**Kick-off memo: station arm with hand**

Our customer services experiment lockers on commercial space stations and builds its own equipment. Crew time is short, so it wants a six-axis arm with a four-digit hand that opens lockers and carries samples, using handles made for people. We build six a year.

**Work**
- Fingertips reach 1.8 m from the shoulder's tilting axis.
- Each arm axis turns through at least 320°, at 15°/s or more.
- The hand holds 1 kg in any pose, in orbit and in ground acceptance tests.
- Each fingertip presses with 30 N, its digit straight.
- The unloaded hand closes within 1 s. With the arm still, it tilts at least 15° either way, sideways and up and down.
- The palm is at most 120 mm wide.
- Operators need two camera views of the grasp.

**Interfaces**
- Deck: four M8 bolts from below on a 140 mm circle, with two 6 mm dowels.
- Supply: 28 V DC, 400 W at most, through a MIL-DTL-38999 shell 15 socket in the base.
- Hand to arm: ISO 9409-1-63-4-M6, so that hands can be exchanged.
- Launch: latches hold the folded arm at three places with 8 mm pins that enter 4 mm. Latch loads will follow.

**Conditions**
- Mass: 40 kg at most.
- If power fails or the stop circuit opens, arm and grip hold where they are.
- Work is in cabin air, but launch is unpressurised, so no cavity may trap air.
- Plastics are flame-retardant, lubricant stays inside, and no loose cable can snag.

**Maker**
We have a general machine shop with sheet-metal, welding, grinding and electronics benches. Outside suppliers offer casting, forging, moulding, printing, composites, extrusion, gear cutting and coating.

**Design reasoning**

**Two metres of arm, in orbit and on the floor**

I make the booms 750 and 624 mm between joint axes. The wrist adds 348 mm along one axis, and tool and straight middle finger add 593 mm square to it. The fingertips then reach 750 + 624 + √(348² + 593²) = 2062 mm from the shoulder.

In orbit the worst steady load is 30 N at that reach: 30 × 2.06 = 62 N m. The ground is harsher. I allow 30 kg beyond the shoulder, payload included, centred 1.2 m out: 30 × 9.81 × 1.2 = 353 N m. The elbow sees about 175 N m and the first wrist joint about 55 N m. So the acceptance test sizes the shoulder.

**Booms that pass each other**

With both booms in one plane, 320° of elbow travel fails. At 160° from straight they stand 20° apart, and 150 mm from the elbow their axes are only 52 mm apart, less than a 65 mm tube. I offset them by 175 mm along the elbow's axis.

Each boom is 6061-T6 tube, 65 mm across with a 2 mm wall. Its section modulus is about 6050 mm³, so 353 N m gives 58 MPa in the plain tube, before torsion and screw holes. A 50 mm tube of the same wall would bend 2.3 times as far. Collars and spigots are bonded and screwed at both ends.

**Six cartridges, two gear sizes**

Every joint is a cartridge that is built and tested alone, then held by twelve M4 screws and a dowel. A planetary reducer with 5 arcminutes of play would let the fingertips wander 3 mm, so I take strain wave gears.

Size 25 at 160:1 gives 87 N m rated and 229 N m peak. That suits four joints, but not the shoulder's 353 N m. Size 32 gives 178 N m rated; its motor's 3.5 N m peak, through 161:1 at 75%, gives about 420 N m. Size 32 everywhere would add some 0.66 kg to each of four joints with its larger motor and brake, mostly far out on the arm. So only shoulder and elbow get it.

The large gear's rigid ring is 110 mm across and the housings are bored 112 mm. A turning sleeve round a fixed ring would have less than 1 mm of wall. I therefore turn the set round: the cup stands still and the ring drives the output.

Two angular contact bearings, 80 × 100 × 10, sit back to back with their pressure centres 60 mm apart. The base joint sees some 355 N m on the ground, side offset included: 355 / 0.060 = 5.9 kN on each, against an estimated static rating of 11 kN.

Spring-applied brakes act on the motor shafts. The large ones hold 4 × 161 = 644 N m.

**A harness through a turning shaft**

Power and bus cables, 4 mm each, run through every joint in a guide tube with a 15 mm bore, which turns with the link, so they never touch the fast motor shaft. Ties at both ends keep twist and pull off the plugs. Each joint has its own controller board, so two cables serve the whole arm. Gap seals and fluorinated grease avoid rubbing seals, and 3 mm holes vent the pedestal and the corner, end and wrist housings; the others breathe through the guide tubes.

**Eighteen motors, none in the palm**

Sixteen digit joints and two wrist axes need eighteen gear motors. The digits' nine of 22 mm and seven of 17 mm would fill about 110 × 61 mm of the palm's section, leaving no room for a frame within 120 mm. They go in the forearm.

Eleven 22 mm motors stand on a 78.6 mm circle, 0.14 mm apart, with seven of 17 mm inside them. The frame round them is an open cage. Each motor has a backstop, which holds the grip without current.

**Ropes through a moving wrist**

Bare ropes on idlers would change length whenever the wrist tilts, and move the fingers. I run tungsten ropes in lined sheaths. At peak a heavy capstan pulls 3 N m / 4.95 mm = 606 N, on 0.9 mm rope that breaks at 1600 N.

Friction is the price. At an assumed coefficient of 0.08, the index finger's base joint receives 2.5 × 8.05 / 4.95 × 0.94 × 0.69 = 2.6 N m. Its lever to the touch pad is 86.5 mm, which gives 30 N. The same force, from one finger at a time, asks 7.1 N m at most of the hand's wrist, which has 8.5 N m.

Because ropes stretch, a magnet and sensor read every digit joint directly. Hollow screws in the palm take up slack, and springs keep each digit's ropes taut. Steel pegs in slots end the travel of digits and hand wrist.

**Shapes for six arms a year**

This volume carries no casting dies, so barrels and plain rings are turned, and branched housings are milled from billet and bored. The links' housings are 6061-T6. Gear seats, main bearing housings and finger links are 7075-T6; motor shafts and capstans are stainless 303. Hand covers are sintered from flame-retardant PA12, which allows curved shapes without tools. Only the silicone fingertip pads need a mould, a simple two-part one.

Motors, gears, bearings, brakes, encoders, cameras and the six-axis force sensor are bought.

**From bench to deck**

Build runs outward from the pedestal. The harness is threaded with each joint at mid travel, then tied. Forearm and hand are strung and tensioned on the bench, plugged in while they stand off on their leads, and screwed home. For service, the forearm's two sleeve halves come off with the hand in place, and the palm's back cover opens on the tensioning screws.

**Against the brief**

- Reach: met, 2.06 m against 1.8 m.
- Arm speed: met, 18°/s where 15°/s is asked. At the shoulder motor's 483 rpm and rated current that takes 1.7 / 4.9 × 50.6 + 4.9 × 1 = 22 V of the 28 V. Arm travel: every joint can turn 360°, but over a flat deck the shoulder misses its 320°. The elbow lands when the upper arm points about 10° below level, which leaves some 200°. Is that enough for the customer? For 320° the pedestal must grow by at least 750 × cos 20° + 60 − 200 = 565 mm. Fully folded with the upper arm upright, the wrist's housing would strike the shoulder cap by 6 mm, so the controller keeps out of that corner. It also ends the arm's travel; there are no metal stops.
- 1 kg in orbit: met; weightless, it asks less than a fingertip's push, 62 N m, and the smaller gears are rated 87 N m. On the ground: missed for continuous holding. The stretched shoulder needs 353 N m against 178 N m rated, so a rig takes the weight there. The brake holds it. Does the customer accept the rig? Without it the shoulder needs a gear and motor of 2.2 times the rating, 392 N m, in a wider housing, as the weight is an estimate. The elbow's 175 N m, against 178 N m rated, must then be checked on the weighed arm.
- 30 N per fingertip: missed by ring (28 N) and straight thumb (25 N) at rated torque. Index (30 N) and middle (32 N) reach it by calculation, but with so little margin on an assumed sheath friction that they are to be tested. Ring and thumb need larger pulleys, at the thumb's base 10.2 × 30 / 25 = 12.2 mm in radius before any margin, and also at its middle joint, which gives only 1.85 N m / 66.5 mm = 28 N; both digits grow thicker there, and the thumb's knuckle, which leaves a pulley only 11.5 mm, grows longer. The thumb's tip joint, at 0.55 N m / 18.5 mm = 30 N, is to be tested with the index.
- Closing: met by calculation, under 0.5 s at the motors' free speed, 85 / (300 × 4.95 / 8.05) = 0.46 s of the 1 s allowed; the larger pulleys make that about 0.6 s.
- Hand tilt: met, ±20° sideways, 20° up and 25° down, all beyond 15°.
- Palm width: met, 107 mm of 120 mm.
- Camera views: missed for a closed grasp. Two cameras, 70° apart, look along the hand from its back, so palm and fingers hide part of a closed grasp. Both must move round to the palm's side, where their room beside thumb, handles and two of the forearm's foot screws, which the brackets would cover, has to be worked out and the views tested.
- Deck bolts and dowels: met as drawn. Socket: met in type, but it faces the deck, which needs an opening for the plug. Can the customer provide one? Tool flange: met in bolt circle, pilot diameter, recess and dowel. The force sensor is bought with the standard's full recess, 6 mm deep, because one of 3 mm would hold a hand with a longer pilot off its face. But the screws lie under the hand's circuit board, so a change of hand begins with taking off the forearm and that board.
- Supply: met as long as the controller keeps the arm to 13 A: 13 A × 28 V = 364 W.
- Launch: open. Three fittings have 8 mm holes for the 8 mm pins; one has only 4 mm of clear depth, over its screw. That leaves no clearance, so the holes must be widened and that fitting made taller. Strength has to be worked out once the latch loads arrive; then fit and strength are to be tested.
- Mass: met by estimate, 35 kg of 40 kg. The taller pedestal would add 565 mm of 120 mm tube with a 4 mm wall, 2.2 kg, and a larger shoulder drive more, so either choice needs a new sum.
- Holding without power: met by calculation for the arm's brakes, 644 N m for the shoulder's 353 N m and 2 × 160 = 320 N m for the small joints' 62 N m; the hand's backstops are to be tested.
- Venting: to be tested; every housing opens to the cabin, directly or through a guide tube.
- Flame-retardant plastics: met for the PA12 parts; foam, cables, cable ties and rubber pads are to be tested.
- Snagging: met on the arm, whose cables all run inside. Some sheaths lie open at the hand's wrist, so that is to be tested.
- Grease retention: to be tested.

The model below still has the old pulleys, latch holes and camera places. I hold back its release for the pulleys, the latch holes, the cameras and the customer's three answers.

design.py (build123d, millimetres) builds the pieces and their assembly, and ends with product, the parts list, where each made piece names the folder of its shop programs. Its other words: bodies: what moves as one, the first standing still; joins: how the copies of a body hold; joints: a tree, each at 0 in the pose drawn; stops: copies that meet at the end of a range; couples: gears, screws, belts and cables; springs: their two ends; cables: drawn only; order: each copy with the way it comes from, and how far; show: about six seconds of the product at work; stands: false if it is held, hung or bolted down; mounted: what a wall, door or bench holds; yearly: how many are made in a year; spec: the ratings, loads, sizes and flows of such a product; drives: what moves each axis; tools: tool points with their payload; tolerances: datums, sizes and fits that matter, by piece. Part 1 of 5:

FILE: design.py
"""Six-axis space arm with a tendon-driven, four-digit hand on a two-axis wrist."""

import functools
import math
from collections import defaultdict, namedtuple

from build123d import *


# ---------------------------------------------------------------- links and pose
BARREL = 120  # every joint housing
BORE = 112
SPIGOT = BORE - 0.1  # slip fit in BORE
BAND = 18  # seam band between the fixed and the turning housing
UPPER_ARM, LOWER_ARM = 750, 624  # J2 to J3, J3 to J4
PEDESTAL = 122  # mounting face to the first band
BRANCH_AT, BRANCH_D, BRANCH_FACE = 60, 118, 66  # corner housings: band to branch, its diameter, axis to its seam
CORNER_END, WRIST_END = 64, 68  # branch to cap
BARREL_L, TOOL_BARREL_L = 99, 109
ROOT_NECK, END_NECK, NECK_END = 70, 87, 44  # band to boom at its root and at its end; boom to cap
BLEND = 8  # where a branch or neck leaves its housing
ARM_POSE = (-180, -15, -53.8, 88.8, 248, -118)  # J1 to J6, from housing to housing
BASE_TURN = 45  # of the pedestal on its deck
ARM_HOME = (-135, 0, -180, 0, 180, -105)  # the middle of each axis's travel; the elbow's is the straight arm
ARM_TRAVEL = 180
WRIST_POSE, WRIST_TRAVEL = (-4, 9), ((-20, 20), (-25, 20))  # side to side, then up and down
DIGIT_POSE = {"index": (-1, 5, 15, 2), "middle": (-4, 8, 15, 2), "ring": (-5, 16, 12, 4), "thumb": (44, 61, 11, 3)}
FINGER_TRAVEL, THUMB_TRAVEL = ((-10, 10), (0, 85), (0, 85), (0, 75)), ((-28, 48), (20, 85), (0, 85), (0, 75))

# ---------------------------------------------------------------- screws
PITCH = {2: 0.4, 2.5: 0.45, 3: 0.5, 4: 0.7, 5: 0.8, 6: 1, 8: 1.25}
CLEARANCE = {2: 2.4, 3: 3.4, 4: 4.5, 5: 5.5, 6: 6.6, 8: 9}
CAP_HEAD = {2: 3.8, 3: 5.5, 4: 7, 5: 8.5, 6: 10, 8: 13}  # ISO 4762
SUNK_HEAD = 2.24  # ISO 10642, times the thread
HEX_KEY = {2: 1.5, 3: 2.5, 4: 3, 5: 4, 6: 5, 8: 6}
SINK = 0.2  # countersunk heads lie this far under the surface
EDGE = 0.5  # lead-in chamfers
RUN, SLIP, TIGHT = 0.05, 0.02, -0.02  # on the diameter of a reamed hole for a pin

# ---------------------------------------------------------------- housings
PAIR_ROWS, PAIR_STEP = (46, 58), 30  # paired M3 screws into a drive's output housing
RING_SCREWS, RING_FROM_SEAM, TOOL_RING_FROM_END = 12, 13, 17  # rings of M4 screws
BRANCH_SPIGOT, BRANCH_BORE = 21, 98
WRIST_PILOT, WRIST_BORE, WRIST_FLANGE = 4, 86, 6
WRIST_SEAM_GAP = 0.2  # the wrist barrel bears on its flange alone
LIGHT_BORE = 115  # lightens a barrel where no screw goes into its wall
MOUNT_PCD, MOUNT_SCREWS, MOUNT_BORE, MOUNT_SEAT, MOUNT_FLANGE = 96, 12, 89, -8, 6  # a drive's seat
MOUNT_DOWEL, MOUNT_DOWEL_L = 4, 12  # clocks a drive on its seat
CLOCK_PIN, CLOCK_PIN_L, CLOCK_OUT = 3, 6, 1.3  # a pin stands out of each spigot
CLOCK_SLOT, CLOCK_REACH, NOTCH_CORNER_R = 6, 2, 1.1  # and finds a slot inside the barrel
TOOL_SHOULDER, TOOL_SHOULDER_L = 106, 4  # stops the bulkhead in the tool barrel
RIM_BORE, RIM_L = 104, 9  # takes the cap's screws
CAP_H, CAP_EDGE, CAP_WALL, CAP_PILOT, CAP_SEAT, CAP_PCD, CAP_RECESS = 8, 6, 1.5, 3, 3, 110, 6.2
CAP_TURN = {"corner": 66, "root": 0, "elbow": 11, "end": -12, "wrist": 45, "pedestal": 45}
BOOM_D, BOOM_WALL = 65, 2
COLLAR_D, COLLAR_L, NECK_FACE, NECK_BORE = 70, 35, 63, 50
COLLAR_ROWS = ((8, 4, 22.5), (24, 8, 0))  # from the neck's face, count, first angle
GLUE_GAP = 0.2  # on the diameter
LUG_PCD, LUG_R, LUG_H, LUG_BLEND, LUG_DOWEL = 140, 25, 14, 9, 6  # four M8 and two dowels from below
PANEL_D, PANEL_T, PANEL_RECESS = 115.6, 4, 18
SOCKET_D, SOCKET_FLANGE, SOCKET_HOLES, SOCKET_T, SOCKET_REAR = 25.4, 31, 24.6, 2.5, 12  # MIL-DTL-38999 shell 15
MARKER, MARKER_T, MARKER_LEAN, MARKER_AT, TARGET, TARGET_T = 55, 3, 30, (80, 44), 47, 1
MARKER_SCREWS = ((83, -9), (83, 9))
SADDLE_W, SADDLE_SPAN, SADDLE_T, SADDLE_TOP, SADDLE_CROWN = 38, 55, 4.5, 85, 16  # launch saddles
SADDLE_SCREW_TURN, SADDLE_SCREW_GAP, SADDLE_ROOT = 46, 22, 4.2
SADDLE_FOOT_T, SADDLE_FOOT_RAMP = 6.5, (33, 38)  # the wrist saddle's raised feet
ELBOW_SADDLE_AT, WRIST_SADDLE_AT, CONE_AT = (-100, -40), (-93, 89), (88, -41)  # angle, place along the joint
CONE_BASE, CONE_CROWN, CONE_TOP, CONE_FOOT, CONE_SEAT = 28, 17, 74, 65, 66
LATCH_HOLE, LATCH_DEPTH, LATCH_SIDE_HOLES = 8, 8, (7.5, 7)  # three holes that meet in the crown
HOUSING_VENT = 3
VENTS = {"wrist": (-40, [-126]), "end": (-42, [126]), "corner": (52, [75]), "pedestal": (-50, [0, 90, 180, 270])}  # place along the joint, angles
SURVEY_HOLE, SURVEY_TURN = 3, 50  # three round each lug

# ---------------------------------------------------------------- joint drive; z = 0 where the band begins
MAIN_BORE, MAIN_OD, MAIN_W, MAIN_BALL, MAIN_BALLS = 80, 100, 10, 5, 33
MAIN_AT = (12, 30)  # back-to-back pair; at a contact angle of 25 degrees its pressure centres lie 60 apart
MAIN_FRONT = MAIN_AT[1] + MAIN_W
INNER_SHOULDER, OUTER_SHOULDER, LABYRINTH = 85, 95, 0.6
SHIM_T = 3  # ground to the measured stack of bearings and spacer
BAND_SEAT, BAND_OD, BAND_GAP, FLANGE_FRONT = 115, 119, 0.3, 4
STATOR_OD, STATOR_BORE, STATOR_END, WINDING_L, STATOR_SLOTS = 70, 51, 26, 5, 18
STATOR_L, BIG_STATOR_L = 18, 25
ROTOR_BORE, ROTOR_POLES, AIR_GAP, ROTOR_OVER = 40, 20, 0.6, 2
ROTOR_WAIST, ROTOR_LAND = 29, 5  # the rotor is bonded on two lands
FAST_BORE, FAST_RING, FAST_OD, FAST_W, FAST_AT = 25, 28.8, 37, 7, (-15, 32)  # 6805: the rear one locates the shaft, the front one floats on a wave spring
FAST_LIP, FAST_SHOULDER, FAST_SEAT, FAST_GROOVE = 33, 28, FAST_OD + 0.01, 23.9  # the groove of a DIN 471 25 x 1.2
SPRING_BORE, SPRING_OD, SPRING_T, SPRING_ROOM, SPRING_FREE, SPRING_BITE = 31.5, 36.6, 0.4, 1.5, 3.2, 0.2  # preloads the shaft's bearings
KEY, KEY_L, KEY_DEPTH = 2, 8, 1.2  # DIN 6885 A
NOSE = 42  # front of the motor housing
CARRIER_OD, CARRIER_WEB, CARRIER_PCD, CARRIER_SCREWS, NIP = 91, 4, 56, 8, 0.03  # the carrier's lip nips the main bearings' inner rings
DOWEL, DOWEL_L, DOWEL_AT = 5, 12, 35  # four between nose and carrier
Gear = namedtuple("Gear", "od width pcd pitch screw cup boss boss_t bore cup_pcd cup_screw clamp_t stand_off hub_l")  # strain wave cup sets: size 25, and size 32 for J2 and J3
GEAR = Gear(od=85, width=10, pcd=75, pitch=63.5, screw=4, cup=31.8, boss=40, boss_t=5.3, bore=20, cup_pcd=30, cup_screw=6, clamp_t=6, stand_off=0.4, hub_l=5.2)
BIG_GEAR = Gear(od=110, width=14, pcd=100, pitch=81.3, screw=5, cup=37.8, boss=52, boss_t=6.8, bore=26, cup_pcd=40, cup_screw=8, clamp_t=5, stand_off=2, hub_l=6.2)
GEAR_RATIO, GEAR_SCREWS, CUP_SCREWS, CUP_WALL, WAVE_HUB, HUB_BORE = 160, 12, 8, 0.8, 34, 24
CUP_DOWEL, CUP_DOWEL_L, CUP_DOWEL_PCD = 3, 16, 33  # four spring pins between the small cup and its disc; they take up the scatter of the cup's holes
SPRING_PIN_WALL, SPRING_PIN_SLOT = 0.6, 0.4  # ISO 8752, as fitted
GEAR_AT = 53  # the cup's open end, toward the motor
CUP_END = GEAR_AT + GEAR.cup
CUP_SEAT_AT, CUP_SEAT_OD, BIG_CUP_ROOM = 51, 86, 88  # the large set lies the other way round: its cup stands still and its rigid ring turns
BIG_GEAR_AT = CUP_SEAT_AT + BIG_GEAR.cup
CLIP_T, CLIP_GROOVE, CLIP_SLOT, CLIP_EDGE, CLIP_W, CLIP_LUG, CLIP_GAP = 1.2, 22.9, 1.3, 1.7, 3, 4.4, 4  # DIN 471 24 x 1.2
OUTPUT_REAR, OUTPUT_FRONT, OUTPUT_COLLAR, LOCK_THREAD, LOCK_L, LOCK_PCD = 5, 89, 114, 102, 5, 96.5
OUTPUT_RELIEF, OUTPUT_RELIEF_AT = 102, (43, 75)  # lightens the output housing
DISC_T, DISC_PILOT, DISC_PCD, DISC_SCREWS, DISC_WEB = 4, 3, 103.5, 8, (42, 89)
DISC_FACE = OUTPUT_FRONT + DISC_T
REAR_OD, REAR_PCD, SHIELD_T = 88, 79, 7
SHIELD_FACE = MOUNT_SEAT - SHIELD_T
LEAD_R, LEAD_HOLE, LEAD_TURNS = 31.5, 5, (60, 180, 300)  # motor, encoders, brake
LEAD_SLEEVE_WALL, LEAD = 0.6, 1.5
BRAKE_OD, BRAKE_BORE, BRAKE_PCD, BRAKE_DISC_AT, BRAKE_DISC_T, BRAKE_HUB_L = 58, 33.5, 51, 3, 3, 10
BRAKE_L, TWIN_DISC = 18, 5  # a second disc makes the brakes of J2 and J3 so much longer
CODE_OD, CODE_T, CODE_BORE, CODE_GAP, CODE_SCREW_L = 42, 5, 23, 0.5, 8
READER_R, READER_T, READER_SPAN, READER_SCREW_R, READER_SCREW_TURN, READER_TURNS = (14, 30), 3.5, 54, 26.5, 19, (150, 210)
LONG_POST, SHORT_POST, SUPPORT_T, NOTCH_W, NOTCH_R = 30, 15, 3, 8, 32.5
SUPPORT_AT = SHIELD_FACE - LONG_POST
MOTOR_CODE_AT = SUPPORT_AT + READER_T + CODE_GAP
OUTPUT_CODE_AT = SUPPORT_AT - SUPPORT_T - READER_T - CODE_GAP - CODE_T
BOARD_AT, BOARD_T, BOARD_BORE, BOARD_HOLE = SUPPORT_AT - SUPPORT_T - SHORT_POST, 1.6, 22, 3.2
BOARD_NOTCH_R, BOARD_NOTCH_W, BOARD_NOTCH_TURNS = 41, 5, (45, *LEAD_TURNS[1:])  # the leads pass the board's edge to sockets on its rear face
SHAFT_BORE, SHAFT_THROAT, SHAFT_THROAT_L = 19.5, 18.6, 12  # the throat is a gap seal between the gear's room and the encoders'
GUIDE_D, GUIDE_WALL, GUIDE_REAR = 18, 1.5, -66
STEADY_BORE, STEADY_OD, STEADY_W, STEADY_RING = 17, 26, 5, 19.9  # 6803, in which the guide tube's free end turns
STEADY_AT = SUPPORT_AT - (SUPPORT_T + STEADY_W) / 2
HARNESS_D, PLUG_R, PLUG_TURN, TUBE_LANE = 4, 32, 30, 4.5  # the power and the bus cable: at a board, and side by side in a tube or boom
HARNESS_POST, HARNESS_T, HARNESS_ARM, HARNESS_BOSS, HARNESS_PAD = 20, 3, 5, 8, (6, 12)  # a bracket behind each board, to which the harness is tied
TIE_W, TIE_T, TIE_HEAD, TIE_ROOM, TIE_LIP = 2.5, 1, (5, 3.6, 4.7), 4.5, 1.5  # cable tie 2.5 x 100, and the neck between two lips that it lies on
BLADE_L, SPACER_T, SPACER_SLOT = 10, 10, 8  # a blade in each guide tube's turning end; foam in the booms

# ---------------------------------------------------------------- tool end; z = 0 at the tool ring's face
TOOL_TURN = 15  # the back of the hand lies between two rows of screws
SENSOR_D, SENSOR_L, SENSOR_BORE, ISO_PCD, ISO_PILOT, ISO_RECESS = 80, 21, 20, 63, 40, 6  # ISO 9409-1-63-4-M6
BULKHEAD_T, BULKHEAD_BORE = 4, 100
RING_T, RING_GAP, RING_LOBE, RING_LOBE_TURN, RING_SPIGOT, RING_SPIGOT_BORE = 10, 1, 82, (58, 122), 10, 85
PLUG_ROOM, PLUG_ROOM_DEPTH = 48, 6  # for the plugs under the hand board
CAMERA, CAMERA_CORNER, CAMERA_REAR, CAMERA_FRONT, CAMERA_R, CAMERA_TURN = 38, 4.5, -17, 38, 115, 35
LENS_D, LENS_L, HOOD_D, HOOD_L = 36, 28, 40, 12
BRACKET_T, BRACKET_FRAME, BRACKET_ARM, BRACKET_FOOT, BRACKET_SCREWS = 28, 44, 26, 50.5, ((54, -8), (54, 8))
BRACKET_WINDOW, BRACKET_WINDOW_AT, CAMERA_SCREWS, CAMERA_LEAD_AT = (24, 7), (78, 8.5), (7, 21), 16.5
CAMERA_WAY, CAMERA_GROOVE = 6.5, 3.5  # passes the lead's plug; takes the lead as the camera slides in
FRAME_OD, FRAME_BORE, FRAME_WAIST, FRAME_WINDOW = 100.6, 95, 92, 17.5  # a cage, open at each outer winch
DECK_T, DECK_BORE, DECK_WELL, DECK_HUB, WINCH_PLAY = 3, 8, 53.4, 56, 0.3  # the light winches stand on the floor of a well
# a gear motor, its ring in the forearm and its shaft; its capstan and head, with heights from the deck; its rope; N m rated and peak; degrees a second without load
Winch = namedtuple("Winch", "d length face ring count first pcd shaft flats socket_l hub hub_l root grooves roof journal journal_bush flat rope ball sheath torque speed")
HEAVY = Winch(d=22, length=60, face=78, ring=39.3, count=11, first=0, pcd=18, shaft=6, flats=4.5, socket_l=4.5,
              hub=12, hub_l=4, root=9, grooves=(6.6, 8.9), roof=10.9, journal=5, journal_bush=7, flat=9, rope=0.9, ball=2.5, sheath=2.2, torque=(2.5, 3), speed=300)
LIGHT = Winch(d=17, length=50, face=68.5, ring=19.7, count=7, first=26, pcd=13.5, shaft=4, flats=3, socket_l=3.5,
              hub=8, hub_l=3, root=6, grooves=(6, 7.8), roof=9.4, journal=4, journal_bush=5.5, flat=6, rope=0.6, ball=1.7, sheath=1.6, torque=(0.6, 0.7), speed=440)
WRIST_WINCHES = {"hand yaw": 5, "hand pitch": 8}  # counted round the heavy ring, then the light one
DIGIT_WINCHES = {"index": (17, 9, 0, 16), "thumb": (6, 7, 10, 15), "middle": (14, 3, 4, 13), "ring": (11, 1, 2, 12)}
FLEX_JOINTS = "spread", "base", "middle", "tip"
HEAD_PILOT, HEAD_SEAT, HEAD_BOSS_WALL, HEAD_SCREW_HOLE, HEAD_WINDOW_AT = 1, 12.5, 2, 2.2, 2.5  # each winch has its own head
HUB_BUSH_WALL, JOURNAL_L, CAPSTAN_FLOAT, BALL_TURN, GROOVE_PLAY = 1, 4, 0.3, 45, 0.1
ADJUSTER, ADJUSTER_L, ADJUSTER_HEAD, ADJUSTER_OUT = 3, 8, (4, 3), 2  # a hollow screw tensions each pair of ropes
SLACK_WIRE, SLACK_OD, SLACK_COILS, SLACK_FREE, SLACK_FITTED = 0.8, 5, 5.5, 11.5, 8  # a spring of 35 N keeps each digit's pair taut
PLUNGER_D, PLUNGER_L, PLUNGER_NOSE, PLUNGER_STROKE, PLUNGER_BORE = 5.1, 4, 3, 0.5, 5.2  # its nose bottoms before the spring does
PLUNGER_SLACK, KEEPER_W, KEEPER_T, KEEPER_BOSS = 2.5, 3, 1.5, 5.4  # it follows a slackening rope so far, up to a bar that keeps it in its bore
STOP_SEAT, STOP_HOLE, STOP_WALL = 2.7, 1.5, 2  # a sheath's ferrule bears on a shoulder that only its liner and the rope pass
HAND_BOARD_D, HAND_BOARD_PCD, HAND_POST = 80, 72, 5
SLEEVE = [(0, 54, 54, 2), (45, 54, 54, 2), (98, 52.5, 52.5, 2.02), (120, 50.5, 50, 2.1), (145, 48, 46, 2.25), (176, 44.5, 42, 2.4)]  # z, half height, half width, fullness
SLEEVE_GAP, SLEEVE_THROAT, NOTCH_AT, NOTCH_HALF, NOTCH_CORNER, TONGUE_R = 0.6, (42.5, 48.5), 108, 41, 20, 27
SLEEVE_RISE, SLEEVE_LIP, SLEEVE_CREASE = 1.2, 14, 14  # back, palm side and a lip round each notch stand above the sides: height, width, corner radius
SLEEVE_SEAM, SLEEVE_LAP, SLEEVE_LAP_L, SLEEVE_LAP_D = 0.4, 4, 60, 104.2  # its halves lap at the sides
CUFF_T, CUFF_BORE, CUFF_SCREW = 1, 40, (38.5, 19)  # closes the forearm under each notch of the sleeve
CUFF_NOTCH, CUFF_NOTCH_AT = 9, (26.5, 20)  # for a sheath of the side-to-side wheel

# ---------------------------------------------------------------- hand; origin in the wrist, x out of its back
WRIST_AT = 145
GIMBAL_HALF, GIMBAL_WINDOW, GIMBAL_FRONT = 29, (48.6, 33), 12
CHEEK_T, CHEEK_R, WRIST_PLAY, FORK_BASE, FORK_BORE = 6, 13, 0.3, 8, 86
PIVOT, PIVOT_L, BUSH_OD = 6, 16, 10
WHEEL_D, WHEEL_ROOT, WHEEL_T, WHEEL_PCD, WHEEL_NOTCH = 47, 43.5, 5, 34, (-104, -76)
YAW_SCREW_TURNS, PITCH_SCREW_TURNS = (0, 180), (75, 105)  # one wheel serves both axes
CHEEK_IN = GIMBAL_HALF + WRIST_PLAY  # of the palm; the fork's cheeks stand one wheel further out
CHEEK_OUT, FORK_IN = CHEEK_IN + CHEEK_T, CHEEK_IN + WHEEL_T
FORK_OUT = FORK_IN + CHEEK_T
WHEEL_STOP_AT, WHEEL_STOP_L, WHEEL_STOP_REACH, GIMBAL_LUG_W = -14, 7, (19.5, 25.5), 9  # lugs in which a wheel's sheaths end, on its two tangents
STOP_BAR_AT, STOP_BAR_HALF, STOP_BAR_LIP, STOP_BAR_SCREWS = (-35, -25), 18.5, 1.5, 14  # carries the lugs of the side-to-side wheel
WRIST_PEG, WRIST_PEG_R, YAW_PEG_L, PITCH_PEG_L, OVERTRAVEL = 4, 9, 16, 10, 1.5  # pegs run in slots that end so many degrees past an axis's travel
PITCH_SLOT_DEPTH, PITCH_SLOT_MOUTH = 4.5, 7.4  # open to the front, where its peg comes in with the hand
FINGER_X, FINGER_PITCH, SPREAD_AT, MIDDLE_AHEAD = 8, 35, 120, 4
THUMB_AT = (-21, -22, 92)
KNUCKLE_L, PHALANX_L, THUMB_L = 27, 34, 48
LINK_R, LINK_HALF, EAR_OUT, EAR_IN, EAR_PLAY = 8.7, 10, 7.4, 5, 0.2
SHOULDER, SLOT, THUMB_SLOT, SLOT_CORNER = 9.3, 11.5, 14, 2.7
PIN, PEG, PEG_L, SPREAD_PEG_L, PEG_R, PEG_PLAY = 3, 2.5, 8, 10, 5, 0.1
PIN_BUSH, PIN_BUSH_L = 4.5, (5, 3)  # in the ear beside the pulley, and in the other
PULLEY_D, PULLEY_ROOT, PULLEY_T = 17.4, 15.2, 3.2
THUMB_PULLEY_D, THUMB_PULLEY_ROOT = 22, 19.5  # at the base of the long thumb
PULLEY_NOTCH, NOTCH_DEPTH = (-100, -35), 2  # the ropes' stop sleeves bear on its flanks; its floor lies so far under the groove
LINK_WEB, LINK_FLOOR, PASSAGE, PASSAGE_AT = 4, 1.2, 7, (-1.5, -2)  # the web holds two sheaths, and lets those of the joints further out pass
GATES = ((5.5, (-0.9, 3.3)), (7, (-1.7, -3.6)))  # holes in the wall before a digit, for sheaths that pass on either side of its first pin
BRIDGE_STOP_AT, LINK_STOP_AT, KNUCKLE_STOP_AT, THUMB_STOP_AT = 6.3, 5.5, (3.4, 4.8), (4.8, 5.7)  # each aims at the next pulley's groove; back, then palm side
KNUCKLE_SEAT_LEAN, KNUCKLE_STOP_WALL = 14, 3.2  # as far as a drill can lean between the ears; the ferrule's round nose finds the rest
SPOT_FACE, SPOT_FACE_DEPTH = 2.5, 0.8  # a square start for the drill of each leaning rope hole in a knuckle
MAGNET_D, MAGNET_T, ANGLE_SENSOR = 14, 1, (3, 3, 1.2)  # they read each digit joint's own angle
GATE_SENSOR_AT, WEB_SENSOR_AT = (-6, -5.9), (3.4, -2.8)
SPREAD_SENSOR_AT, SENSOR_LUG, SENSOR_LUG_H = (-5.5, -4, -11.3), (4, 1.6), 4.5  # a lug on the palm's plate holds each finger's first sensor close to its magnet
PULLEY_MID = EAR_IN - PULLEY_T / 2
COVER_TOP, COVER_HALF, COVER_SKIRT, COVER_EDGE, COVER_SEAM, COVER_DISC = 11.2, 11.3, 3, 3.5, 0.4, 8.2
COVER_NOTCH, COVER_NOTCH_AT = 6, -4  # at each finger's middle joint
TIP_NOSE, TIP_MID, TIP_SPLIT = (25, 5, 12), 1.5, 0.3  # end, height there, where the back begins to fall
TIP = [(0, -11, 11.2, 11.3), (12, -11.5, 11.1, 11), (20, -10.5, 9.6, 10.3), (26, -8, 7.4, 9.3), (29.5, -4.5, 5, 7), (31, -1, 2.8, 3.5)]  # z, pad, back, half width
PAD_T, PAD_W, PAD_FROM, PAD_TO, TIP_FLOOR, TOUCH = 3, 19, 10, 12.5, -4, (9, 11, 1.5)
TIP_PAD_AT, TIP_PAD_DRAFT = PAD_FROM + 1, 5  # its rear end leans where the halves of its mould shut
PLATE_X, PLATE_HALF, PLATE_WIDENS = (-6, -1), 44, (62, 98)  # palm frame
REAR_WALL, REAR_WALL_TOP, CROSS_WALL = (37, 43), 23, (100, 107)
ARM_T, ARM_HEAD_HALF, ARM_HEAD = 5, 8, (-20, 8)  # reaches into the gimbal and carries the up-and-down wheel
RIB_HALF, RIB_ROWS, TENSIONER_PITCH = 26.7, ((11, 14, 65), (17.3, 21.3, 61)), 6.6  # two steps of tensioners: their axis, top and front
REAR_WINDOW, REAR_WINDOW_X, REAR_WINDOW_Y = 7, 3.5, (-22.5, -10, 10, 22.5)  # one for each digit's other sheaths
BRIDGE_AT, BRIDGE_T, BRIDGE_GROOVE, BRIDGE_PLAY, BRIDGE_SCREW_AT, SPREAD_PIN_L = 17, 3, 0.8, 0.1, (12, 23), 24
REAR_POSTS, FRONT_POST, POST_D, POST_SEAT = ((-31, 64), (31, 64)), (-17.5, 114), 8, -10.5  # the back cover's screws all lie open in the palm
SHELL_POST = 17.5, 92  # under the palm's pad the shell is screwed from inside
CLEVIS_HALF, CLEVIS_LUG, CLEVIS_LUG_R, CLEVIS_BASE, CLEVIS_SCREW = 16, 3, 7.5, 4.5, 12.5
# z, palm at the little finger, palm at the thumb, back, thumb side, little-finger side
PALM = [(-24, -6, -6, 4, -39, 39), (-21, -15, -15, 13, -43, 42), (-12, -23, -23, 21, -45, 44), (2, -26, -26, 23, -46, 45), (16, -24, -31, 24, -47, 46),
        (32, -20, -42, 25, -50, 49), (55, -18, -45, 26, -52, 51), (90, -17, -48, 26, -54, 53), (130, -17, -47, 26, -54, 53), (178, -14, -38, 23, -52, 52)]
PALM_FULL, PALM_WALL, PALM_SPLIT, PALM_HOLLOW, PALM_FRONT = 4.5, 3, 12, 56, 130
WEB = [(22, 141, 12), (-4, 141, 6), (-9, 160, 9), (-30, 153, 14), (-46, 118, 0)]  # front of the web beside the index finger: x, z, corner radius
BACK = [(-46, 160, 7), (-50, 124, 60), (-37, 44, 9)]  # edge of the back cover on the thumb side: y, z, corner radius
CREASE, CREASE_W, CREASE_FLOOR, VENT_AT = ((-16, 68), (-9, 105), (-13, 136)), 2.5, 51, (6, 104)  # a groove round the ball of the thumb; a vent beside it
WEB_CREST, WEB_PAD, WEB_PAD_AT = -24, (5, 66), (-50.3, 113)  # the ball of the thumb is solid, and padded where a handle lies on it
BACK_CROWN, BACK_FAR, BACK_BEVEL = (8, 173), (60, 164), (21.5, 2.4)  # its front edge, and the height and run of the bevel there
VISOR_EDGE = (48.5, 128), (43.5, 173)  # y, z: leaves a land of 1 mm beside the ring finger
PALM_PAD, PALM_PAD_AT, PALM_PAD_SEAT, PALM_TOUCH_T = (28, 56), (18, 96), -15, 1.5

UP = (Align.CENTER, Align.CENTER, Align.MIN)
DOWN = (Align.CENTER, Align.CENTER, Align.MAX)
FLIP = Rot(180, 0, 0)
FAR = 200  # a cut that runs right through


# ================================================================ features that many pieces share
def polar(radius, angle):
    return radius * math.cos(math.radians(angle)), radius * math.sin(math.radians(angle))


def turns(count, first=0):
    return [first + 360 * k / count for k in range(count)]


def bolt_circle(diameter, count, z, first=0, facing=1):
    """Places on the face at z, looking out of it."""
    return [Pos(*polar(diameter / 2, a), z) * (Location() if facing > 0 else FLIP) for a in turns(count, first)]


def radial(diameter, z, angles):
    """Places on a barrel, looking outward."""
    return [Rot(0, 0, a) * Pos(diameter / 2, 0, z) * Rot(0, 90, 0) for a in angles]


def drill(places, d, depth):
    with Locations(*places):
        Cylinder(d / 2, depth, align=DOWN, mode=Mode.SUBTRACT)


tap = ream = drill  # threads are drawn plain; the name says how a hole is finished


def tap_blind(places, d, depth):
    drill(places, d, depth)
    drill(places, d - PITCH[d], depth + 3 * PITCH[d])


def countersink(places, d, depth, over=SINK):
    """over: how far the metal may rise beside it."""
    with Locations(*places), Locations((0, 0, over)):
        CounterSinkHole(CLEARANCE[d] / 2, SUNK_HEAD * d / 2 + SINK + over, depth + over, counter_sink_angle=90)


def slab(low=(-FAR, -FAR, -FAR), high=(FAR, FAR, FAR), mode=Mode.SUBTRACT):
    """A box between two corners; None stands for far away."""
    low, high = [-FAR if v is None else v for v in low], [FAR if v is None else v for v in high]
    with Locations(tuple(low)):
        Box(*(b - a for a, b in zip(low, high)), align=Align.MIN, mode=mode)


def relief(diameter, start, end):
    with Locations((0, 0, start)):
        Cylinder(diameter / 2, end - start, align=UP, mode=Mode.SUBTRACT)


def notch(mouth, bore, reach, width, depth):
    """A slot in the wall of a bore, open to the end in which mouth lies and looks inward."""
    with BuildSketch(Plane(mouth)) as slot, Locations((bore / 2, 0)):
        RectangleRounded(2 * reach, width, NOTCH_CORNER_R)
    extrude(slot.sketch, depth, mode=Mode.SUBTRACT)


def clock_slot(mouth, bore=BORE, reach=CLOCK_REACH):
    notch(mouth, bore, reach, CLOCK_PIN + RUN, CLOCK_SLOT)


def clock_place(mouth, diameter):
    return mouth * radial(diameter, CLOCK_SLOT / 2, [0])[0]


def clock_hole(mouth, spigot=SPIGOT):
    ream([clock_place(mouth, spigot)], CLOCK_PIN + TIGHT, CLOCK_PIN_L - CLOCK_OUT)


def sheath_stops(exits, length, over=0):
    """Stepped holes of this length; exits look along the line where it leaves, and over is what a drill meets before and after."""
    drill([stop * Pos(0, 0, -length - over) * FLIP for stop in exits], STOP_SEAT, over + length - STOP_WALL)
    drill([stop * Pos(0, 0, over) for stop in exits], STOP_HOLE, over + STOP_WALL + 0.5)


def peg_slot(face, radius, peg, ends, depth):
    """An arc round the origin of face, whose ends are a joint's stops."""
    first, last = min(ends) - OVERTRAVEL, max(ends) + OVERTRAVEL
    with BuildSketch(Plane(face)) as slot:
        SlotArc(Edge.make_three_point_arc(*(polar(radius, a) for a in (first, (first + last) / 2, last))), peg + PEG_PLAY)
    extrude(slot.sketch, -depth, mode=Mode.SUBTRACT)


def section(outline):
    """Half section of a turned piece from corners (diameter, z), or (diameter, z, edge): a chamfer, or a radius if negative."""
    with BuildSketch(Plane.XZ) as sketch:
        with BuildLine():
            Polyline(*[(c[0] / 2, c[1]) for c in outline], close=True)
        make_face()
        for d, z, edge in (c for c in outline if len(c) > 2):
            corner = sketch.vertices().sort_by_distance((d / 2, z, 0))[0]
            chamfer(corner, edge) if edge > 0 else fillet(corner, -edge)
    return sketch.sketch


def ring_section(bore, outside, start, end, edge=0.3):
    return [(bore, start, edge), (outside, start, edge), (outside, end, edge), (bore, end, edge)]


def eased(rows, count):
    """Rows at even steps along curves that pass through the given ones and never overshoot them."""
    steps = [math.hypot(b[0] - a[0], max(abs(v - u) for u, v in zip(a[1:], b[1:]))) for a, b in zip(rows, rows[1:])]
    rates = [[(v - u) / h for u, v in zip(a, b)] for a, b, h in zip(rows, rows[1:], steps)]
    slopes = [rates[0], *([2 * p * q / (p + q) if p * q > 0 else 0 for p, q in zip(a, b)] for a, b in zip(rates, rates[1:])), rates[-1]]
    out = []
    for i in range(count):
        s, k = i * sum(steps) / (count - 1), 0
        while k < len(steps) - 1 and s > steps[k]:
            s, k = s - steps[k], k + 1
        t, h = s / steps[k], steps[k]
        out.append([(1 + 2 * t) * (1 - t) ** 2 * a + t * (1 - t) ** 2 * h * p + t * t * (3 - 2 * t) * b + t * t * (t - 1) * h * q
                    for a, b, p, q in zip(rows[k], rows[k + 1], slopes[k], slopes[k + 1])])
    return out


def full_circle(fullness, count=32):
    """Points on a unit circle that swells toward a square."""
    ways = [polar(1, a) for a in turns(count, 180)]
    return [(x / (r := (abs(x) ** fullness + abs(y) ** fullness) ** (1 / fullness)), y / r) for x, y in ways]


def loop(points, z):
    return Face(Wire([Edge.make_spline([Vector(x, y, z) for x, y in points], periodic=True, parameters=list(range(len(points) + 1)))]))


# ================================================================ joint drive: made pieces
MOUNT_HOLES = functools.partial(bolt_circle, MOUNT_PCD, MOUNT_SCREWS, first=15)
MOUNT_DOWEL_HOLE = functools.partial(bolt_circle, MOUNT_PCD, 1)
SHIELD_HOLES = functools.partial(bolt_circle, REAR_PCD, 3, first=90, facing=-1)
POST_HOLES = functools.partial(bolt_circle, REAR_PCD, 3, facing=-1)
BRAKE_HOLES = functools.partial(bolt_circle, BRAKE_PCD, 3, facing=-1)
CARRIER_HOLES = functools.partial(bolt_circle, CARRIER_PCD, CARRIER_SCREWS)
DOWEL_HOLES = functools.partial(bolt_circle, CARRIER_PCD, 4, first=22.5)
GEAR_HOLES = functools.partial(bolt_circle, GEAR.pcd, GEAR_SCREWS)
CUP_HOLES = functools.partial(bolt_circle, GEAR.cup_pcd, CUP_SCREWS, first=22.5)
CUP_DOWEL_HOLES = functools.partial(bolt_circle, CUP_DOWEL_PCD, 4)
BIG_GEAR_HOLES = functools.partial(bolt_circle, BIG_GEAR.pcd, GEAR_SCREWS)
BIG_CUP_HOLES = functools.partial(bolt_circle, BIG_GEAR.cup_pcd, CUP_SCREWS, first=22.5)
DISC_HOLES = functools.partial(bolt_circle, DISC_PCD, DISC_SCREWS, first=22.5)
ROTOR_END = STATOR_END + ROTOR_OVER
BRAKE_HUB_AT = SHIELD_FACE - BRAKE_DISC_AT
SHIM_AT, SPRING_AT = MAIN_AT[0] - SHIM_T, FAST_AT[1] + FAST_W
LINK_MOUTH = Pos(0, 0, BAND)  # where a link begins on its drive

MOTOR_HOUSING = [(STATOR_OD + 0.05, MOUNT_SEAT, EDGE), (SPIGOT, MOUNT_SEAT, 0.8), (SPIGOT, BAND_GAP), (BAND_SEAT, BAND_GAP, 0.3), (BAND_SEAT, FLANGE_FRONT, EDGE),
                 (INNER_SHOULDER, FLANGE_FRONT), (INNER_SHOULDER, SHIM_AT, 0.3), (MAIN_BORE, SHIM_AT), (MAIN_BORE, NOSE, EDGE), (FAST_LIP, NOSE, 0.3),
                 (FAST_LIP, SPRING_AT + SPRING_ROOM), (FAST_SEAT, SPRING_AT + SPRING_ROOM), (FAST_SEAT, FAST_AT[1], EDGE), (STATOR_OD - 3, FAST_AT[1]),
                 (STATOR_OD - 3, STATOR_END), (STATOR_OD + 0.05, STATOR_END)]


def make_motor_housing():
    with BuildPart() as housing:
        revolve(section(MOTOR_HOUSING), Axis.Z)
        tap(MOUNT_HOLES(FLANGE_FRONT), 4, FLANGE_FRONT - MOUNT_SEAT)
        ream(MOUNT_DOWEL_HOLE(FLANGE_FRONT), MOUNT_DOWEL + TIGHT, FLANGE_FRONT - MOUNT_SEAT)
        tap_blind(SHIELD_HOLES(MOUNT_SEAT), 3, 6.5)
        tap(CARRIER_HOLES(NOSE), 4, NOSE - FAST_AT[1])
        ream(DOWEL_HOLES(NOSE), DOWEL + TIGHT, NOSE - FAST_AT[1])
    return housing.part


BIG_GEAR_SEAT = BIG_GEAR_AT - BIG_GEAR.width
OUTPUT_SEAT = [(OUTER_SHOULDER, MAIN_FRONT), (MAIN_OD, MAIN_FRONT), (MAIN_OD, MAIN_AT[0], 0.3), (LOCK_THREAD + 0.4, MAIN_AT[0]), (LOCK_THREAD + 0.4, OUTPUT_REAR + LOCK_L),
               (LOCK_THREAD, OUTPUT_REAR + LOCK_L), (LOCK_THREAD, OUTPUT_REAR), (OUTPUT_COLLAR, OUTPUT_REAR, EDGE), (OUTPUT_COLLAR, BAND), (SPIGOT, BAND)]
OUTPUT_HOUSING = [*OUTPUT_SEAT, (SPIGOT, OUTPUT_FRONT, 1), (OUTER_SHOULDER, OUTPUT_FRONT, EDGE)]
SHOULDER_OUTPUT_HOUSING = [*OUTPUT_SEAT, (SPIGOT, BIG_GEAR_SEAT + 2, 0.3), (BIG_GEAR.od + 0.02, BIG_GEAR_SEAT + 2), (BIG_GEAR.od + 0.02, BIG_GEAR_SEAT),
                           (BIG_CUP_ROOM, BIG_GEAR_SEAT, EDGE), (BIG_CUP_ROOM, MAIN_FRONT + 1, EDGE), (OUTER_SHOULDER, MAIN_FRONT + 1)]


def pairs(skip=0, diameter=BARREL):
    """The paired screws of a driven housing, but for those within skip degrees of its branch."""
    angles = [a for a in turns(360 // PAIR_STEP) if skip <= a <= 360 - skip]
    return [place for z in PAIR_ROWS for place in radial(diameter, z, angles)]


def make_output_housing():
    with BuildPart() as housing:
        revolve(section(OUTPUT_HOUSING), Axis.Z)
        relief(OUTPUT_RELIEF, *OUTPUT_RELIEF_AT)
        clock_hole(LINK_MOUTH)
        tap(pairs(diameter=SPIGOT), 3, (SPIGOT - OUTER_SHOULDER) / 2 + 1)
        tap_blind(DISC_HOLES(OUTPUT_FRONT), 4, 9.5)
    return housing.part


def make_shoulder_output_housing():
    with BuildPart() as housing:
        revolve(section(SHOULDER_OUTPUT_HOUSING), Axis.Z)
        clock_hole(LINK_MOUTH)
        tap_blind(pairs(diameter=SPIGOT), 3, 7.5)
        tap_blind(BIG_GEAR_HOLES(BIG_GEAR_SEAT), 5, 8.5)
    return housing.part


LOCK_BORE = INNER_SHOULDER + LABYRINTH  # a gap seal before the main bearings
LOCK_RING = [(LOCK_BORE, OUTPUT_REAR, 0.3), (LOCK_THREAD, OUTPUT_REAR, 0.6), (LOCK_THREAD, OUTPUT_REAR + LOCK_L, 0.6), (MAIN_OD - 0.6, OUTPUT_REAR + LOCK_L),
             (MAIN_OD - 0.6, MAIN_AT[0]), (OUTER_SHOULDER, MAIN_AT[0]), (OUTER_SHOULDER, OUTPUT_REAR + LOCK_L), (LOCK_BORE, OUTPUT_REAR + LOCK_L)]


def make_lock_ring():
    with BuildPart() as ring:
        revolve(section(LOCK_RING), Axis.Z)
        drill(bolt_circle(LOCK_PCD, 4, OUTPUT_REAR, facing=-1), 2.5, 3)  # for a pin spanner
    return ring.part


PRELOAD_SHIM = ring_section(MAIN_BORE + 0.15, INNER_SHOULDER, SHIM_AT, MAIN_AT[0])
INNER_SPACER = ring_section(MAIN_BORE + 0.15, INNER_SHOULDER, MAIN_AT[0] + MAIN_W, MAIN_AT[1])
OUTER_SPACER = ring_section(OUTER_SHOULDER, MAIN_OD - 0.15, MAIN_AT[0] + MAIN_W, MAIN_AT[1])
SEAM_BAND = ring_section(BAND_SEAT + 0.1, BAND_OD, BAND_GAP, BAND - BAND_GAP)


def make_preload_shim():
    with BuildPart() as shim:
        revolve(section(PRELOAD_SHIM), Axis.Z)
    return shim.part


def make_inner_spacer():
    with BuildPart() as spacer:
        revolve(section(INNER_SPACER), Axis.Z)
    return spacer.part


def make_outer_spacer():
    with BuildPart() as spacer:
        revolve(section(OUTER_SPACER), Axis.Z)
    return spacer.part


def make_seam_band():
    with BuildPart() as band:
        revolve(section(SEAM_BAND), Axis.Z)
    return band.part


NOSE_LIP = [(MAIN_BORE + 0.04, NOSE), (MAIN_BORE + 0.04, MAIN_FRONT - NIP, 0.3), (INNER_SHOULDER, MAIN_FRONT - NIP), (INNER_SHOULDER, MAIN_FRONT + 1)]
GEAR_CARRIER = [(WAVE_HUB + 4, NOSE, 0.3), *NOSE_LIP, (CARRIER_OD, MAIN_FRONT + 1, EDGE), (CARRIER_OD, GEAR_AT + 3, EDGE), (GEAR.od + 0.02, GEAR_AT + 3, EDGE),
                (GEAR.od + 0.02, GEAR_AT), (GEAR.pitch + 1.5, GEAR_AT, 0.3), (GEAR.pitch + 1.5, NOSE + CARRIER_WEB), (WAVE_HUB + 4, NOSE + CARRIER_WEB, 0.3)]


def make_gear_carrier():
    with BuildPart() as carrier:
        revolve(section(GEAR_CARRIER), Axis.Z)
        drill(CARRIER_HOLES(NOSE + CARRIER_WEB), CLEARANCE[4], CARRIER_WEB)
        ream(DOWEL_HOLES(NOSE + CARRIER_WEB), DOWEL + SLIP, CARRIER_WEB)
        tap(GEAR_HOLES(GEAR_AT), 4, GEAR_AT - NOSE)
    return carrier.part


CUP_SEAT_RIM = CUP_SEAT_AT + 1
CUP_SEAT = [(BIG_GEAR.bore + 2, NOSE, 0.3), *NOSE_LIP, (CUP_SEAT_OD, MAIN_FRONT + 1), (CUP_SEAT_OD, CUP_SEAT_RIM, EDGE), (BIG_GEAR.boss + 0.02, CUP_SEAT_RIM, 0.3),
            (BIG_GEAR.boss + 0.02, CUP_SEAT_AT), (BIG_GEAR.bore + 2, CUP_SEAT_AT, 0.3)]


def make_cup_seat():
    with BuildPart() as seat:
        revolve(section(CUP_SEAT), Axis.Z)
        drill(CARRIER_HOLES(CUP_SEAT_RIM), CLEARANCE[4], CUP_SEAT_RIM - NOSE)
        drill(CARRIER_HOLES(CUP_SEAT_RIM), 7.5, CUP_SEAT_RIM - NOSE - CARRIER_WEB)
        ream(DOWEL_HOLES(NOSE, facing=-1), DOWEL + SLIP, CUP_SEAT_RIM - NOSE)
        tap(BIG_CUP_HOLES(CUP_SEAT_AT), BIG_GEAR.cup_screw, CUP_SEAT_AT - NOSE)
    return seat.part


COUPLING_DISC = [(GUIDE_D + 0.1, CUP_END - 3), (GEAR.bore - 0.03, CUP_END - 3, 0.3), (GEAR.bore - 0.03, CUP_END), (GEAR.boss, CUP_END), (GEAR.boss, OUTPUT_FRONT - DISC_PILOT),
                 (OUTER_SHOULDER - 0.08, OUTPUT_FRONT - DISC_PILOT, EDGE), (OUTER_SHOULDER - 0.08, OUTPUT_FRONT), (SPIGOT - 0.4, OUTPUT_FRONT, 0.3),
                 (SPIGOT - 0.4, DISC_FACE, EDGE), (GUIDE_D + 0.1, DISC_FACE, EDGE)]


def make_coupling_disc():
    with BuildPart() as disc:
        revolve(section(COUPLING_DISC), Axis.Z)
        with BuildSketch(Plane.XY.offset(OUTPUT_FRONT)):
            Circle(DISC_WEB[1] / 2)
            Circle(DISC_WEB[0] / 2, mode=Mode.SUBTRACT)
        extrude(amount=DISC_T, mode=Mode.SUBTRACT)
        drill(DISC_HOLES(DISC_FACE), CLEARANCE[4], DISC_T)
        drill(CUP_HOLES(DISC_FACE), CLEARANCE[GEAR.cup_screw], DISC_FACE - CUP_END)
        ream(CUP_DOWEL_HOLES(DISC_FACE), CUP_DOWEL + SLIP, DISC_FACE - CUP_END)
    return disc.part


CLIP_AT, BIG_CLIP_AT = GEAR_AT + GEAR.width, BIG_GEAR_AT + BIG_GEAR.hub_l
GEAR_COVER_ROOF = BIG_CLIP_AT + CLIP_SLOT + CLIP_EDGE + 1
GEAR_COVER_TOP = GEAR_COVER_ROOF + DISC_T
GEAR_COVER = [(GUIDE_D + 0.1, GEAR_COVER_ROOF, 0.3), (WAVE_HUB + 8, GEAR_COVER_ROOF), (WAVE_HUB + 8, BIG_GEAR_AT + 1.5, EDGE), (BIG_CUP_ROOM, BIG_GEAR_AT + 1.5),
              (BIG_CUP_ROOM, BIG_GEAR_AT), (BIG_GEAR.od, BIG_GEAR_AT, 0.3), (BIG_GEAR.od, BIG_GEAR_AT + DISC_T, EDGE), (WAVE_HUB + 14, BIG_GEAR_AT + DISC_T),
              (WAVE_HUB + 14, GEAR_COVER_TOP, 1), (GUIDE_D + 0.1, GEAR_COVER_TOP, EDGE)]


def make_gear_cover():
    with BuildPart() as cover:
        revolve(section(GEAR_COVER), Axis.Z)
        drill(BIG_GEAR_HOLES(BIG_GEAR_AT + DISC_T), CLEARANCE[5], DISC_T)
    return cover.part


CLAMP_AT, BIG_CLAMP_AT = CUP_END - GEAR.boss_t - GEAR.clamp_t, CUP_SEAT_AT + BIG_GEAR.boss_t
CUP_CLAMP = ring_section(GEAR.bore, GEAR.boss, CLAMP_AT, CLAMP_AT + GEAR.clamp_t)
SHOULDER_CUP_CLAMP = ring_section(BIG_GEAR.bore, BIG_GEAR.boss, BIG_CLAMP_AT, BIG_CLAMP_AT + BIG_GEAR.clamp_t)


def make_cup_clamp():
    """A nut ring inside the cup, which is meshed before the disc goes on."""
    with BuildPart() as clamp:
        revolve(section(CUP_CLAMP), Axis.Z)
        tap(CUP_HOLES(CLAMP_AT, facing=-1), GEAR.cup_screw, GEAR.clamp_t)
        ream(CUP_DOWEL_HOLES(CLAMP_AT, facing=-1), CUP_DOWEL + TIGHT, GEAR.clamp_t)
    return clamp.part

def make_shoulder_cup_clamp():
    with BuildPart() as clamp:
        revolve(section(SHOULDER_CUP_CLAMP), Axis.Z)
        drill(BIG_CUP_HOLES(BIG_CLAMP_AT + BIG_GEAR.clamp_t), CLEARANCE[BIG_GEAR.cup_screw], BIG_GEAR.clamp_t)
    return clamp.part


SHIELD_FRONT, FAST_STOP = MOUNT_SEAT + 2, FAST_AT[0] + FAST_W
END_SHIELD = [(FAST_SEAT, SHIELD_FACE, 0.3), (REAR_OD, SHIELD_FACE, EDGE), (REAR_OD, MOUNT_SEAT, 0.3), (STATOR_OD - 0.02, MOUNT_SEAT), (STATOR_OD - 0.02, SHIELD_FRONT, 0.3),
              (FAST_LIP, SHIELD_FRONT, 0.3), (FAST_LIP, FAST_STOP), (FAST_SEAT, FAST_STOP)]


def edge_notches(start, width, angles):
    """Ways for leads, open to the rim so that no plug has to pass them."""
    for turn in angles:
        with Locations(polar(start + REAR_OD / 4, turn)):
            SlotCenterToCenter(REAR_OD / 2, width, rotation=turn, mode=Mode.SUBTRACT)


def make_end_shield():
    with BuildPart() as shield:
        revolve(section(END_SHIELD), Axis.Z)
        with BuildSketch(Plane.XY.offset(SHIELD_FACE)), Locations(polar(LEAD_R + REAR_OD / 4, LEAD_TURNS[0])):  # the motor's leads are laid in from the rim
            SlotCenterToCenter(REAR_OD / 2, LEAD_HOLE, rotation=LEAD_TURNS[0])
        extrude(amount=SHIELD_FRONT - SHIELD_FACE, mode=Mode.SUBTRACT)
        drill(SHIELD_HOLES(SHIELD_FACE), CLEARANCE[3], SHIELD_T)
        tap(POST_HOLES(SHIELD_FACE), 3, SHIELD_T)
        tap(BRAKE_HOLES(SHIELD_FACE), 3, SHIELD_FRONT - SHIELD_FACE)
    return shield.part


SHAFT_SEAT, HUB_SEAT = FAST_BORE + 0.005, HUB_BORE - 0.02
SHAFT_SEATS = (BRAKE_HUB_AT, FAST_STOP), (FAST_AT[1], NOSE + 1)  # ground to k5
Shaft = namedtuple("Shaft", "stator back shoulder key clip")  # the motor's length, how far back a longer brake sets the encoders, and where the wave generator sits
SHAFT = Shaft(STATOR_L, 0, GEAR_AT - GEAR.hub_l, GEAR_AT + 2, CLIP_AT)
LONG_SHAFT = Shaft(BIG_STATOR_L, TWIN_DISC, BIG_GEAR_SEAT, BIG_GEAR_AT - 4, BIG_CLIP_AT)
KEY_FLOOR = HUB_BORE / 2 - KEY_DEPTH
BRAKE_CLIP_AT, FAST_CLIP_AT = BRAKE_HUB_AT - BRAKE_HUB_L, FAST_AT[0]  # each holds what lies before it


def shaft_section(shaft):
    rear, rotor, end = MOTOR_CODE_AT - shaft.back, STATOR_END - shaft.stator - ROTOR_OVER, shaft.clip + CLIP_SLOT + CLIP_EDGE
    return [(SHAFT_BORE, rear, 0.3), (CODE_BORE - 0.02, rear, 0.3), (CODE_BORE - 0.02, rear + CODE_T), (HUB_SEAT, rear + CODE_T), (HUB_SEAT, BRAKE_HUB_AT),
            (SHAFT_SEAT, BRAKE_HUB_AT, 0.2), (SHAFT_SEAT, FAST_STOP), (FAST_SHOULDER, FAST_STOP), (FAST_SHOULDER, rotor), (ROTOR_BORE - 0.04, rotor, EDGE),
            (ROTOR_BORE - 0.04, ROTOR_END), (ROTOR_BORE + 3, ROTOR_END), (ROTOR_BORE + 3, ROTOR_END + 2, 0.3), (FAST_SHOULDER, ROTOR_END + 2), (FAST_SHOULDER, FAST_AT[1]),
            (SHAFT_SEAT, FAST_AT[1]), (SHAFT_SEAT, NOSE - 1), (FAST_BORE - 0.1, NOSE + 1), (FAST_BORE - 0.1, shaft.shoulder), (HUB_SEAT, shaft.shoulder), (HUB_SEAT, end, 0.3),
            (SHAFT_THROAT, end, 0.3), (SHAFT_THROAT, end - SHAFT_THROAT_L), (SHAFT_BORE, end - SHAFT_THROAT_L)]


def clip_grooves(shaft):
    """Diameter and rear flank: behind the brake's hub, behind the rear bearing, before the wave generator."""
    return [(CLIP_GROOVE, BRAKE_CLIP_AT - CLIP_SLOT), (FAST_GROOVE, FAST_CLIP_AT - CLIP_SLOT), (CLIP_GROOVE, shaft.clip)]


def rotor_waist(shaft):
    return STATOR_END - shaft.stator - ROTOR_OVER + ROTOR_LAND, ROTOR_END - ROTOR_LAND


def key_seats(shaft):
    """For the brake disc and the wave generator."""
    return [seat for z in (BRAKE_HUB_AT - BRAKE_HUB_L / 2, shaft.key) for seat in radial(2 * KEY_FLOOR, z, [0])]


def hub_keyway():
    with Locations((HUB_BORE / 2, 0, 0)):
        Box(KEY, KEY + 0.02, FAR, mode=Mode.SUBTRACT)


def motor_shaft(sizes):
    with BuildPart() as shaft:
        revolve(section(shaft_section(sizes)), Axis.Z)
        for groove, rear, front in [(ROTOR_WAIST, *rotor_waist(sizes)), *((d, z, z + CLIP_SLOT) for d, z in clip_grooves(sizes))]:
            revolve(section([(groove, rear), (BARREL, rear), (BARREL, front), (groove, front)]), Axis.Z, mode=Mode.SUBTRACT)
        with BuildSketch(*map(Plane, key_seats(sizes))):
            SlotOverall(KEY_L, KEY)
        extrude(amount=KEY, mode=Mode.SUBTRACT)
    return shaft.part


def make_motor_shaft():
    return motor_shaft(SHAFT)


def make_shoulder_shaft():
    return motor_shaft(LONG_SHAFT)


def guide_section(back, end):
    """One turned seat at the rear carries the bearing and the output encoder's ring."""
    rear, shoulder, bore, seat = GUIDE_REAR - back, STEADY_AT + STEADY_W + 1 - back, GUIDE_D - 2 * GUIDE_WALL, STEADY_BORE - 0.01
    return [(bore, rear, 0.3), (seat, rear, 0.3), (seat, shoulder), (GUIDE_D, shoulder), (GUIDE_D, end), (bore, end, 0.3)]


GUIDE_TUBE, SHOULDER_GUIDE_TUBE = guide_section(0, DISC_FACE), guide_section(TWIN_DISC, GEAR_COVER_TOP)


def guide_tube(outline):
    with BuildPart() as tube:
        revolve(section(outline), Axis.Z)
    return tube.part


def make_guide_tube():
    return guide_tube(GUIDE_TUBE)


def make_shoulder_guide_tube():
    return guide_tube(SHOULDER_GUIDE_TUBE)


def reader_holes(z, turn=0):
    return [Pos(*polar(READER_SCREW_R, turn + side * READER_SCREW_TURN), z) for side in (-1, 1)]


def make_encoder_support():
    with BuildPart() as support:
        with BuildSketch():
            Circle(REAR_OD / 2)
            edge_notches(NOTCH_R, NOTCH_W, LEAD_TURNS)
        extrude(amount=SUPPORT_T)
        drill([Pos(0, 0, SUPPORT_T)], STEADY_OD - 0.01, SUPPORT_T)
        drill(POST_HOLES(0), CLEARANCE[3], SUPPORT_T)
        for turn in READER_TURNS:
            tap(reader_holes(SUPPORT_T, turn), 2, SUPPORT_T)
    return support.part


def make_joint_board():
    with BuildPart() as board:
        with BuildSketch():
            Circle(REAR_OD / 2)
            Circle(BOARD_BORE / 2, mode=Mode.SUBTRACT)
            edge_notches(BOARD_NOTCH_R, BOARD_NOTCH_W, [-turn for turn in BOARD_NOTCH_TURNS])  # its top faces the rear
        extrude(amount=BOARD_T)
        drill(POST_HOLES(0), BOARD_HOLE, BOARD_T)
    return board.part


BOARD_REAR = BOARD_AT - BOARD_T
HARNESS_AT = BOARD_REAR - HARNESS_POST
HARNESS_REAR = HARNESS_AT - HARNESS_T


def plug(side, outgoing):
    """Where the harness meets a joint board."""
    return polar(PLUG_R, 180 - side * PLUG_TURN if outgoing else side * PLUG_TURN)


def tie_places(side):
    """On the cable that leaves a board and on the one that arrives; z runs along the cable, and the bracket lies toward -y."""
    start, lane = Vector(*plug(side, True)), Vector(0, side * TUBE_LANE)
    leaving = Plane((start + lane) / 2 + Vector(0, 0, HARNESS_REAR - HARNESS_D / 2), x_dir=(lane - start).cross(Vector(0, 0, 1)), z_dir=lane - start)
    return Location(leaving), Pos(*plug(side, False), HARNESS_REAR - TIE_ROOM / 2) * Rot(0, 0, 90 - 90 * side)


def make_harness_bracket():
    """Neither twist nor pull gets past it to a plug."""
    posts = [Vector(hole.position.X, hole.position.Y) for hole in POST_HOLES(0)]
    leaving, arriving = zip(*(tie_places(side) for side in (1, -1)))
    pads, (x, y) = [Vector(tie.position.X, tie.position.Y) for tie in leaving], plug(1, False)
    reach = y - (HARNESS_D + HARNESS_ARM) / 2
    with BuildPart() as bracket:
        with BuildSketch(Plane.XY.offset(HARNESS_REAR)):
            for start, end in ((posts[1], pads[0]), pads, (pads[1], posts[2]), ((pads[0].X, 0), posts[0]), ((x, -reach), (x, reach))):
                SlotArc(Edge.make_line(start, end), HARNESS_ARM)
            with Locations(*posts):
                Circle(HARNESS_BOSS / 2)
        extrude(amount=HARNESS_T)
        with Locations(*leaving), Locations((0, -(HARNESS_D + HARNESS_T) / 2)):
            Box(HARNESS_PAD[1], HARNESS_T, HARNESS_PAD[0])
            with GridLocations(HARNESS_D + 1.5 * TIE_T, 0, 2, 1):
                Box(1.5 * TIE_T, HARNESS_T, TIE_W + EDGE, mode=Mode.SUBTRACT)
        with Locations(*arriving), Locations((0, -(HARNESS_D + HARNESS_T) / 2)):
            Box(HARNESS_D, HARNESS_T, TIE_ROOM)
            for z, high in (((TIE_ROOM + HARNESS_T) / 2, HARNESS_T), (-(TIE_ROOM + TIE_LIP) / 2, TIE_LIP)):
                with Locations((0, 0, z)):
                    Box(HARNESS_D + 2 * TIE_T, HARNESS_T, high)
        drill(POST_HOLES(HARNESS_REAR), CLEARANCE[3], HARNESS_T)
    return bracket.part


BLADE_TIE_AT = TIE_LIP + TIE_ROOM / 2


def make_harness_blade():
    """Goes between the two cables once they are threaded; tied to it, they turn with the link."""
    thick = 2 * TUBE_LANE - HARNESS_D
    with BuildPart() as blade:
        Cylinder((GUIDE_D - GLUE_GAP) / 2 - GUIDE_WALL, BLADE_L, align=DOWN)
        Cylinder(GUIDE_D / 2, TIE_LIP, align=UP)
        Box(FAR, thick, FAR, mode=Mode.INTERSECT)
        with Locations((0, 0, BLADE_TIE_AT)):
            Box(HARNESS_D, thick, TIE_ROOM)
        with Locations((0, 0, TIE_LIP + TIE_ROOM)):
            Box(HARNESS_D + 2 * TIE_T, thick, TIE_LIP, align=UP)
    return blade.part


def make_harness_spacer():
    """Its slot passes the plugs, and keeps the cables off the boom's wall."""
    with BuildPart() as spacer:
        with BuildSketch():
            Circle(BOOM_D / 2 - BOOM_WALL)
            SlotCenterToCenter(2 * TUBE_LANE, SPACER_SLOT, rotation=90, mode=Mode.SUBTRACT)
        extrude(amount=SPACER_T)
    return spacer.part


# ================================================================ joint drive: bought pieces
def make_cable_tie():
    """Round one cable and a bar of the bracket."""
    with BuildPart() as tie:
        with BuildSketch():
            for grown, mode in ((TIE_T, Mode.ADD), (0, Mode.SUBTRACT)):
                Circle(HARNESS_D / 2 + grown, mode=mode)
                Rectangle(HARNESS_D + 2 * grown, HARNESS_D / 2 + HARNESS_T + grown, align=(Align.CENTER, Align.MAX), mode=mode)
        extrude(amount=TIE_W / 2, both=True)
        with Locations((0, HARNESS_D / 2 + TIE_T / 2)):
            Box(*TIE_HEAD, align=(Align.CENTER, Align.MIN, Align.CENTER))
    return tie.part
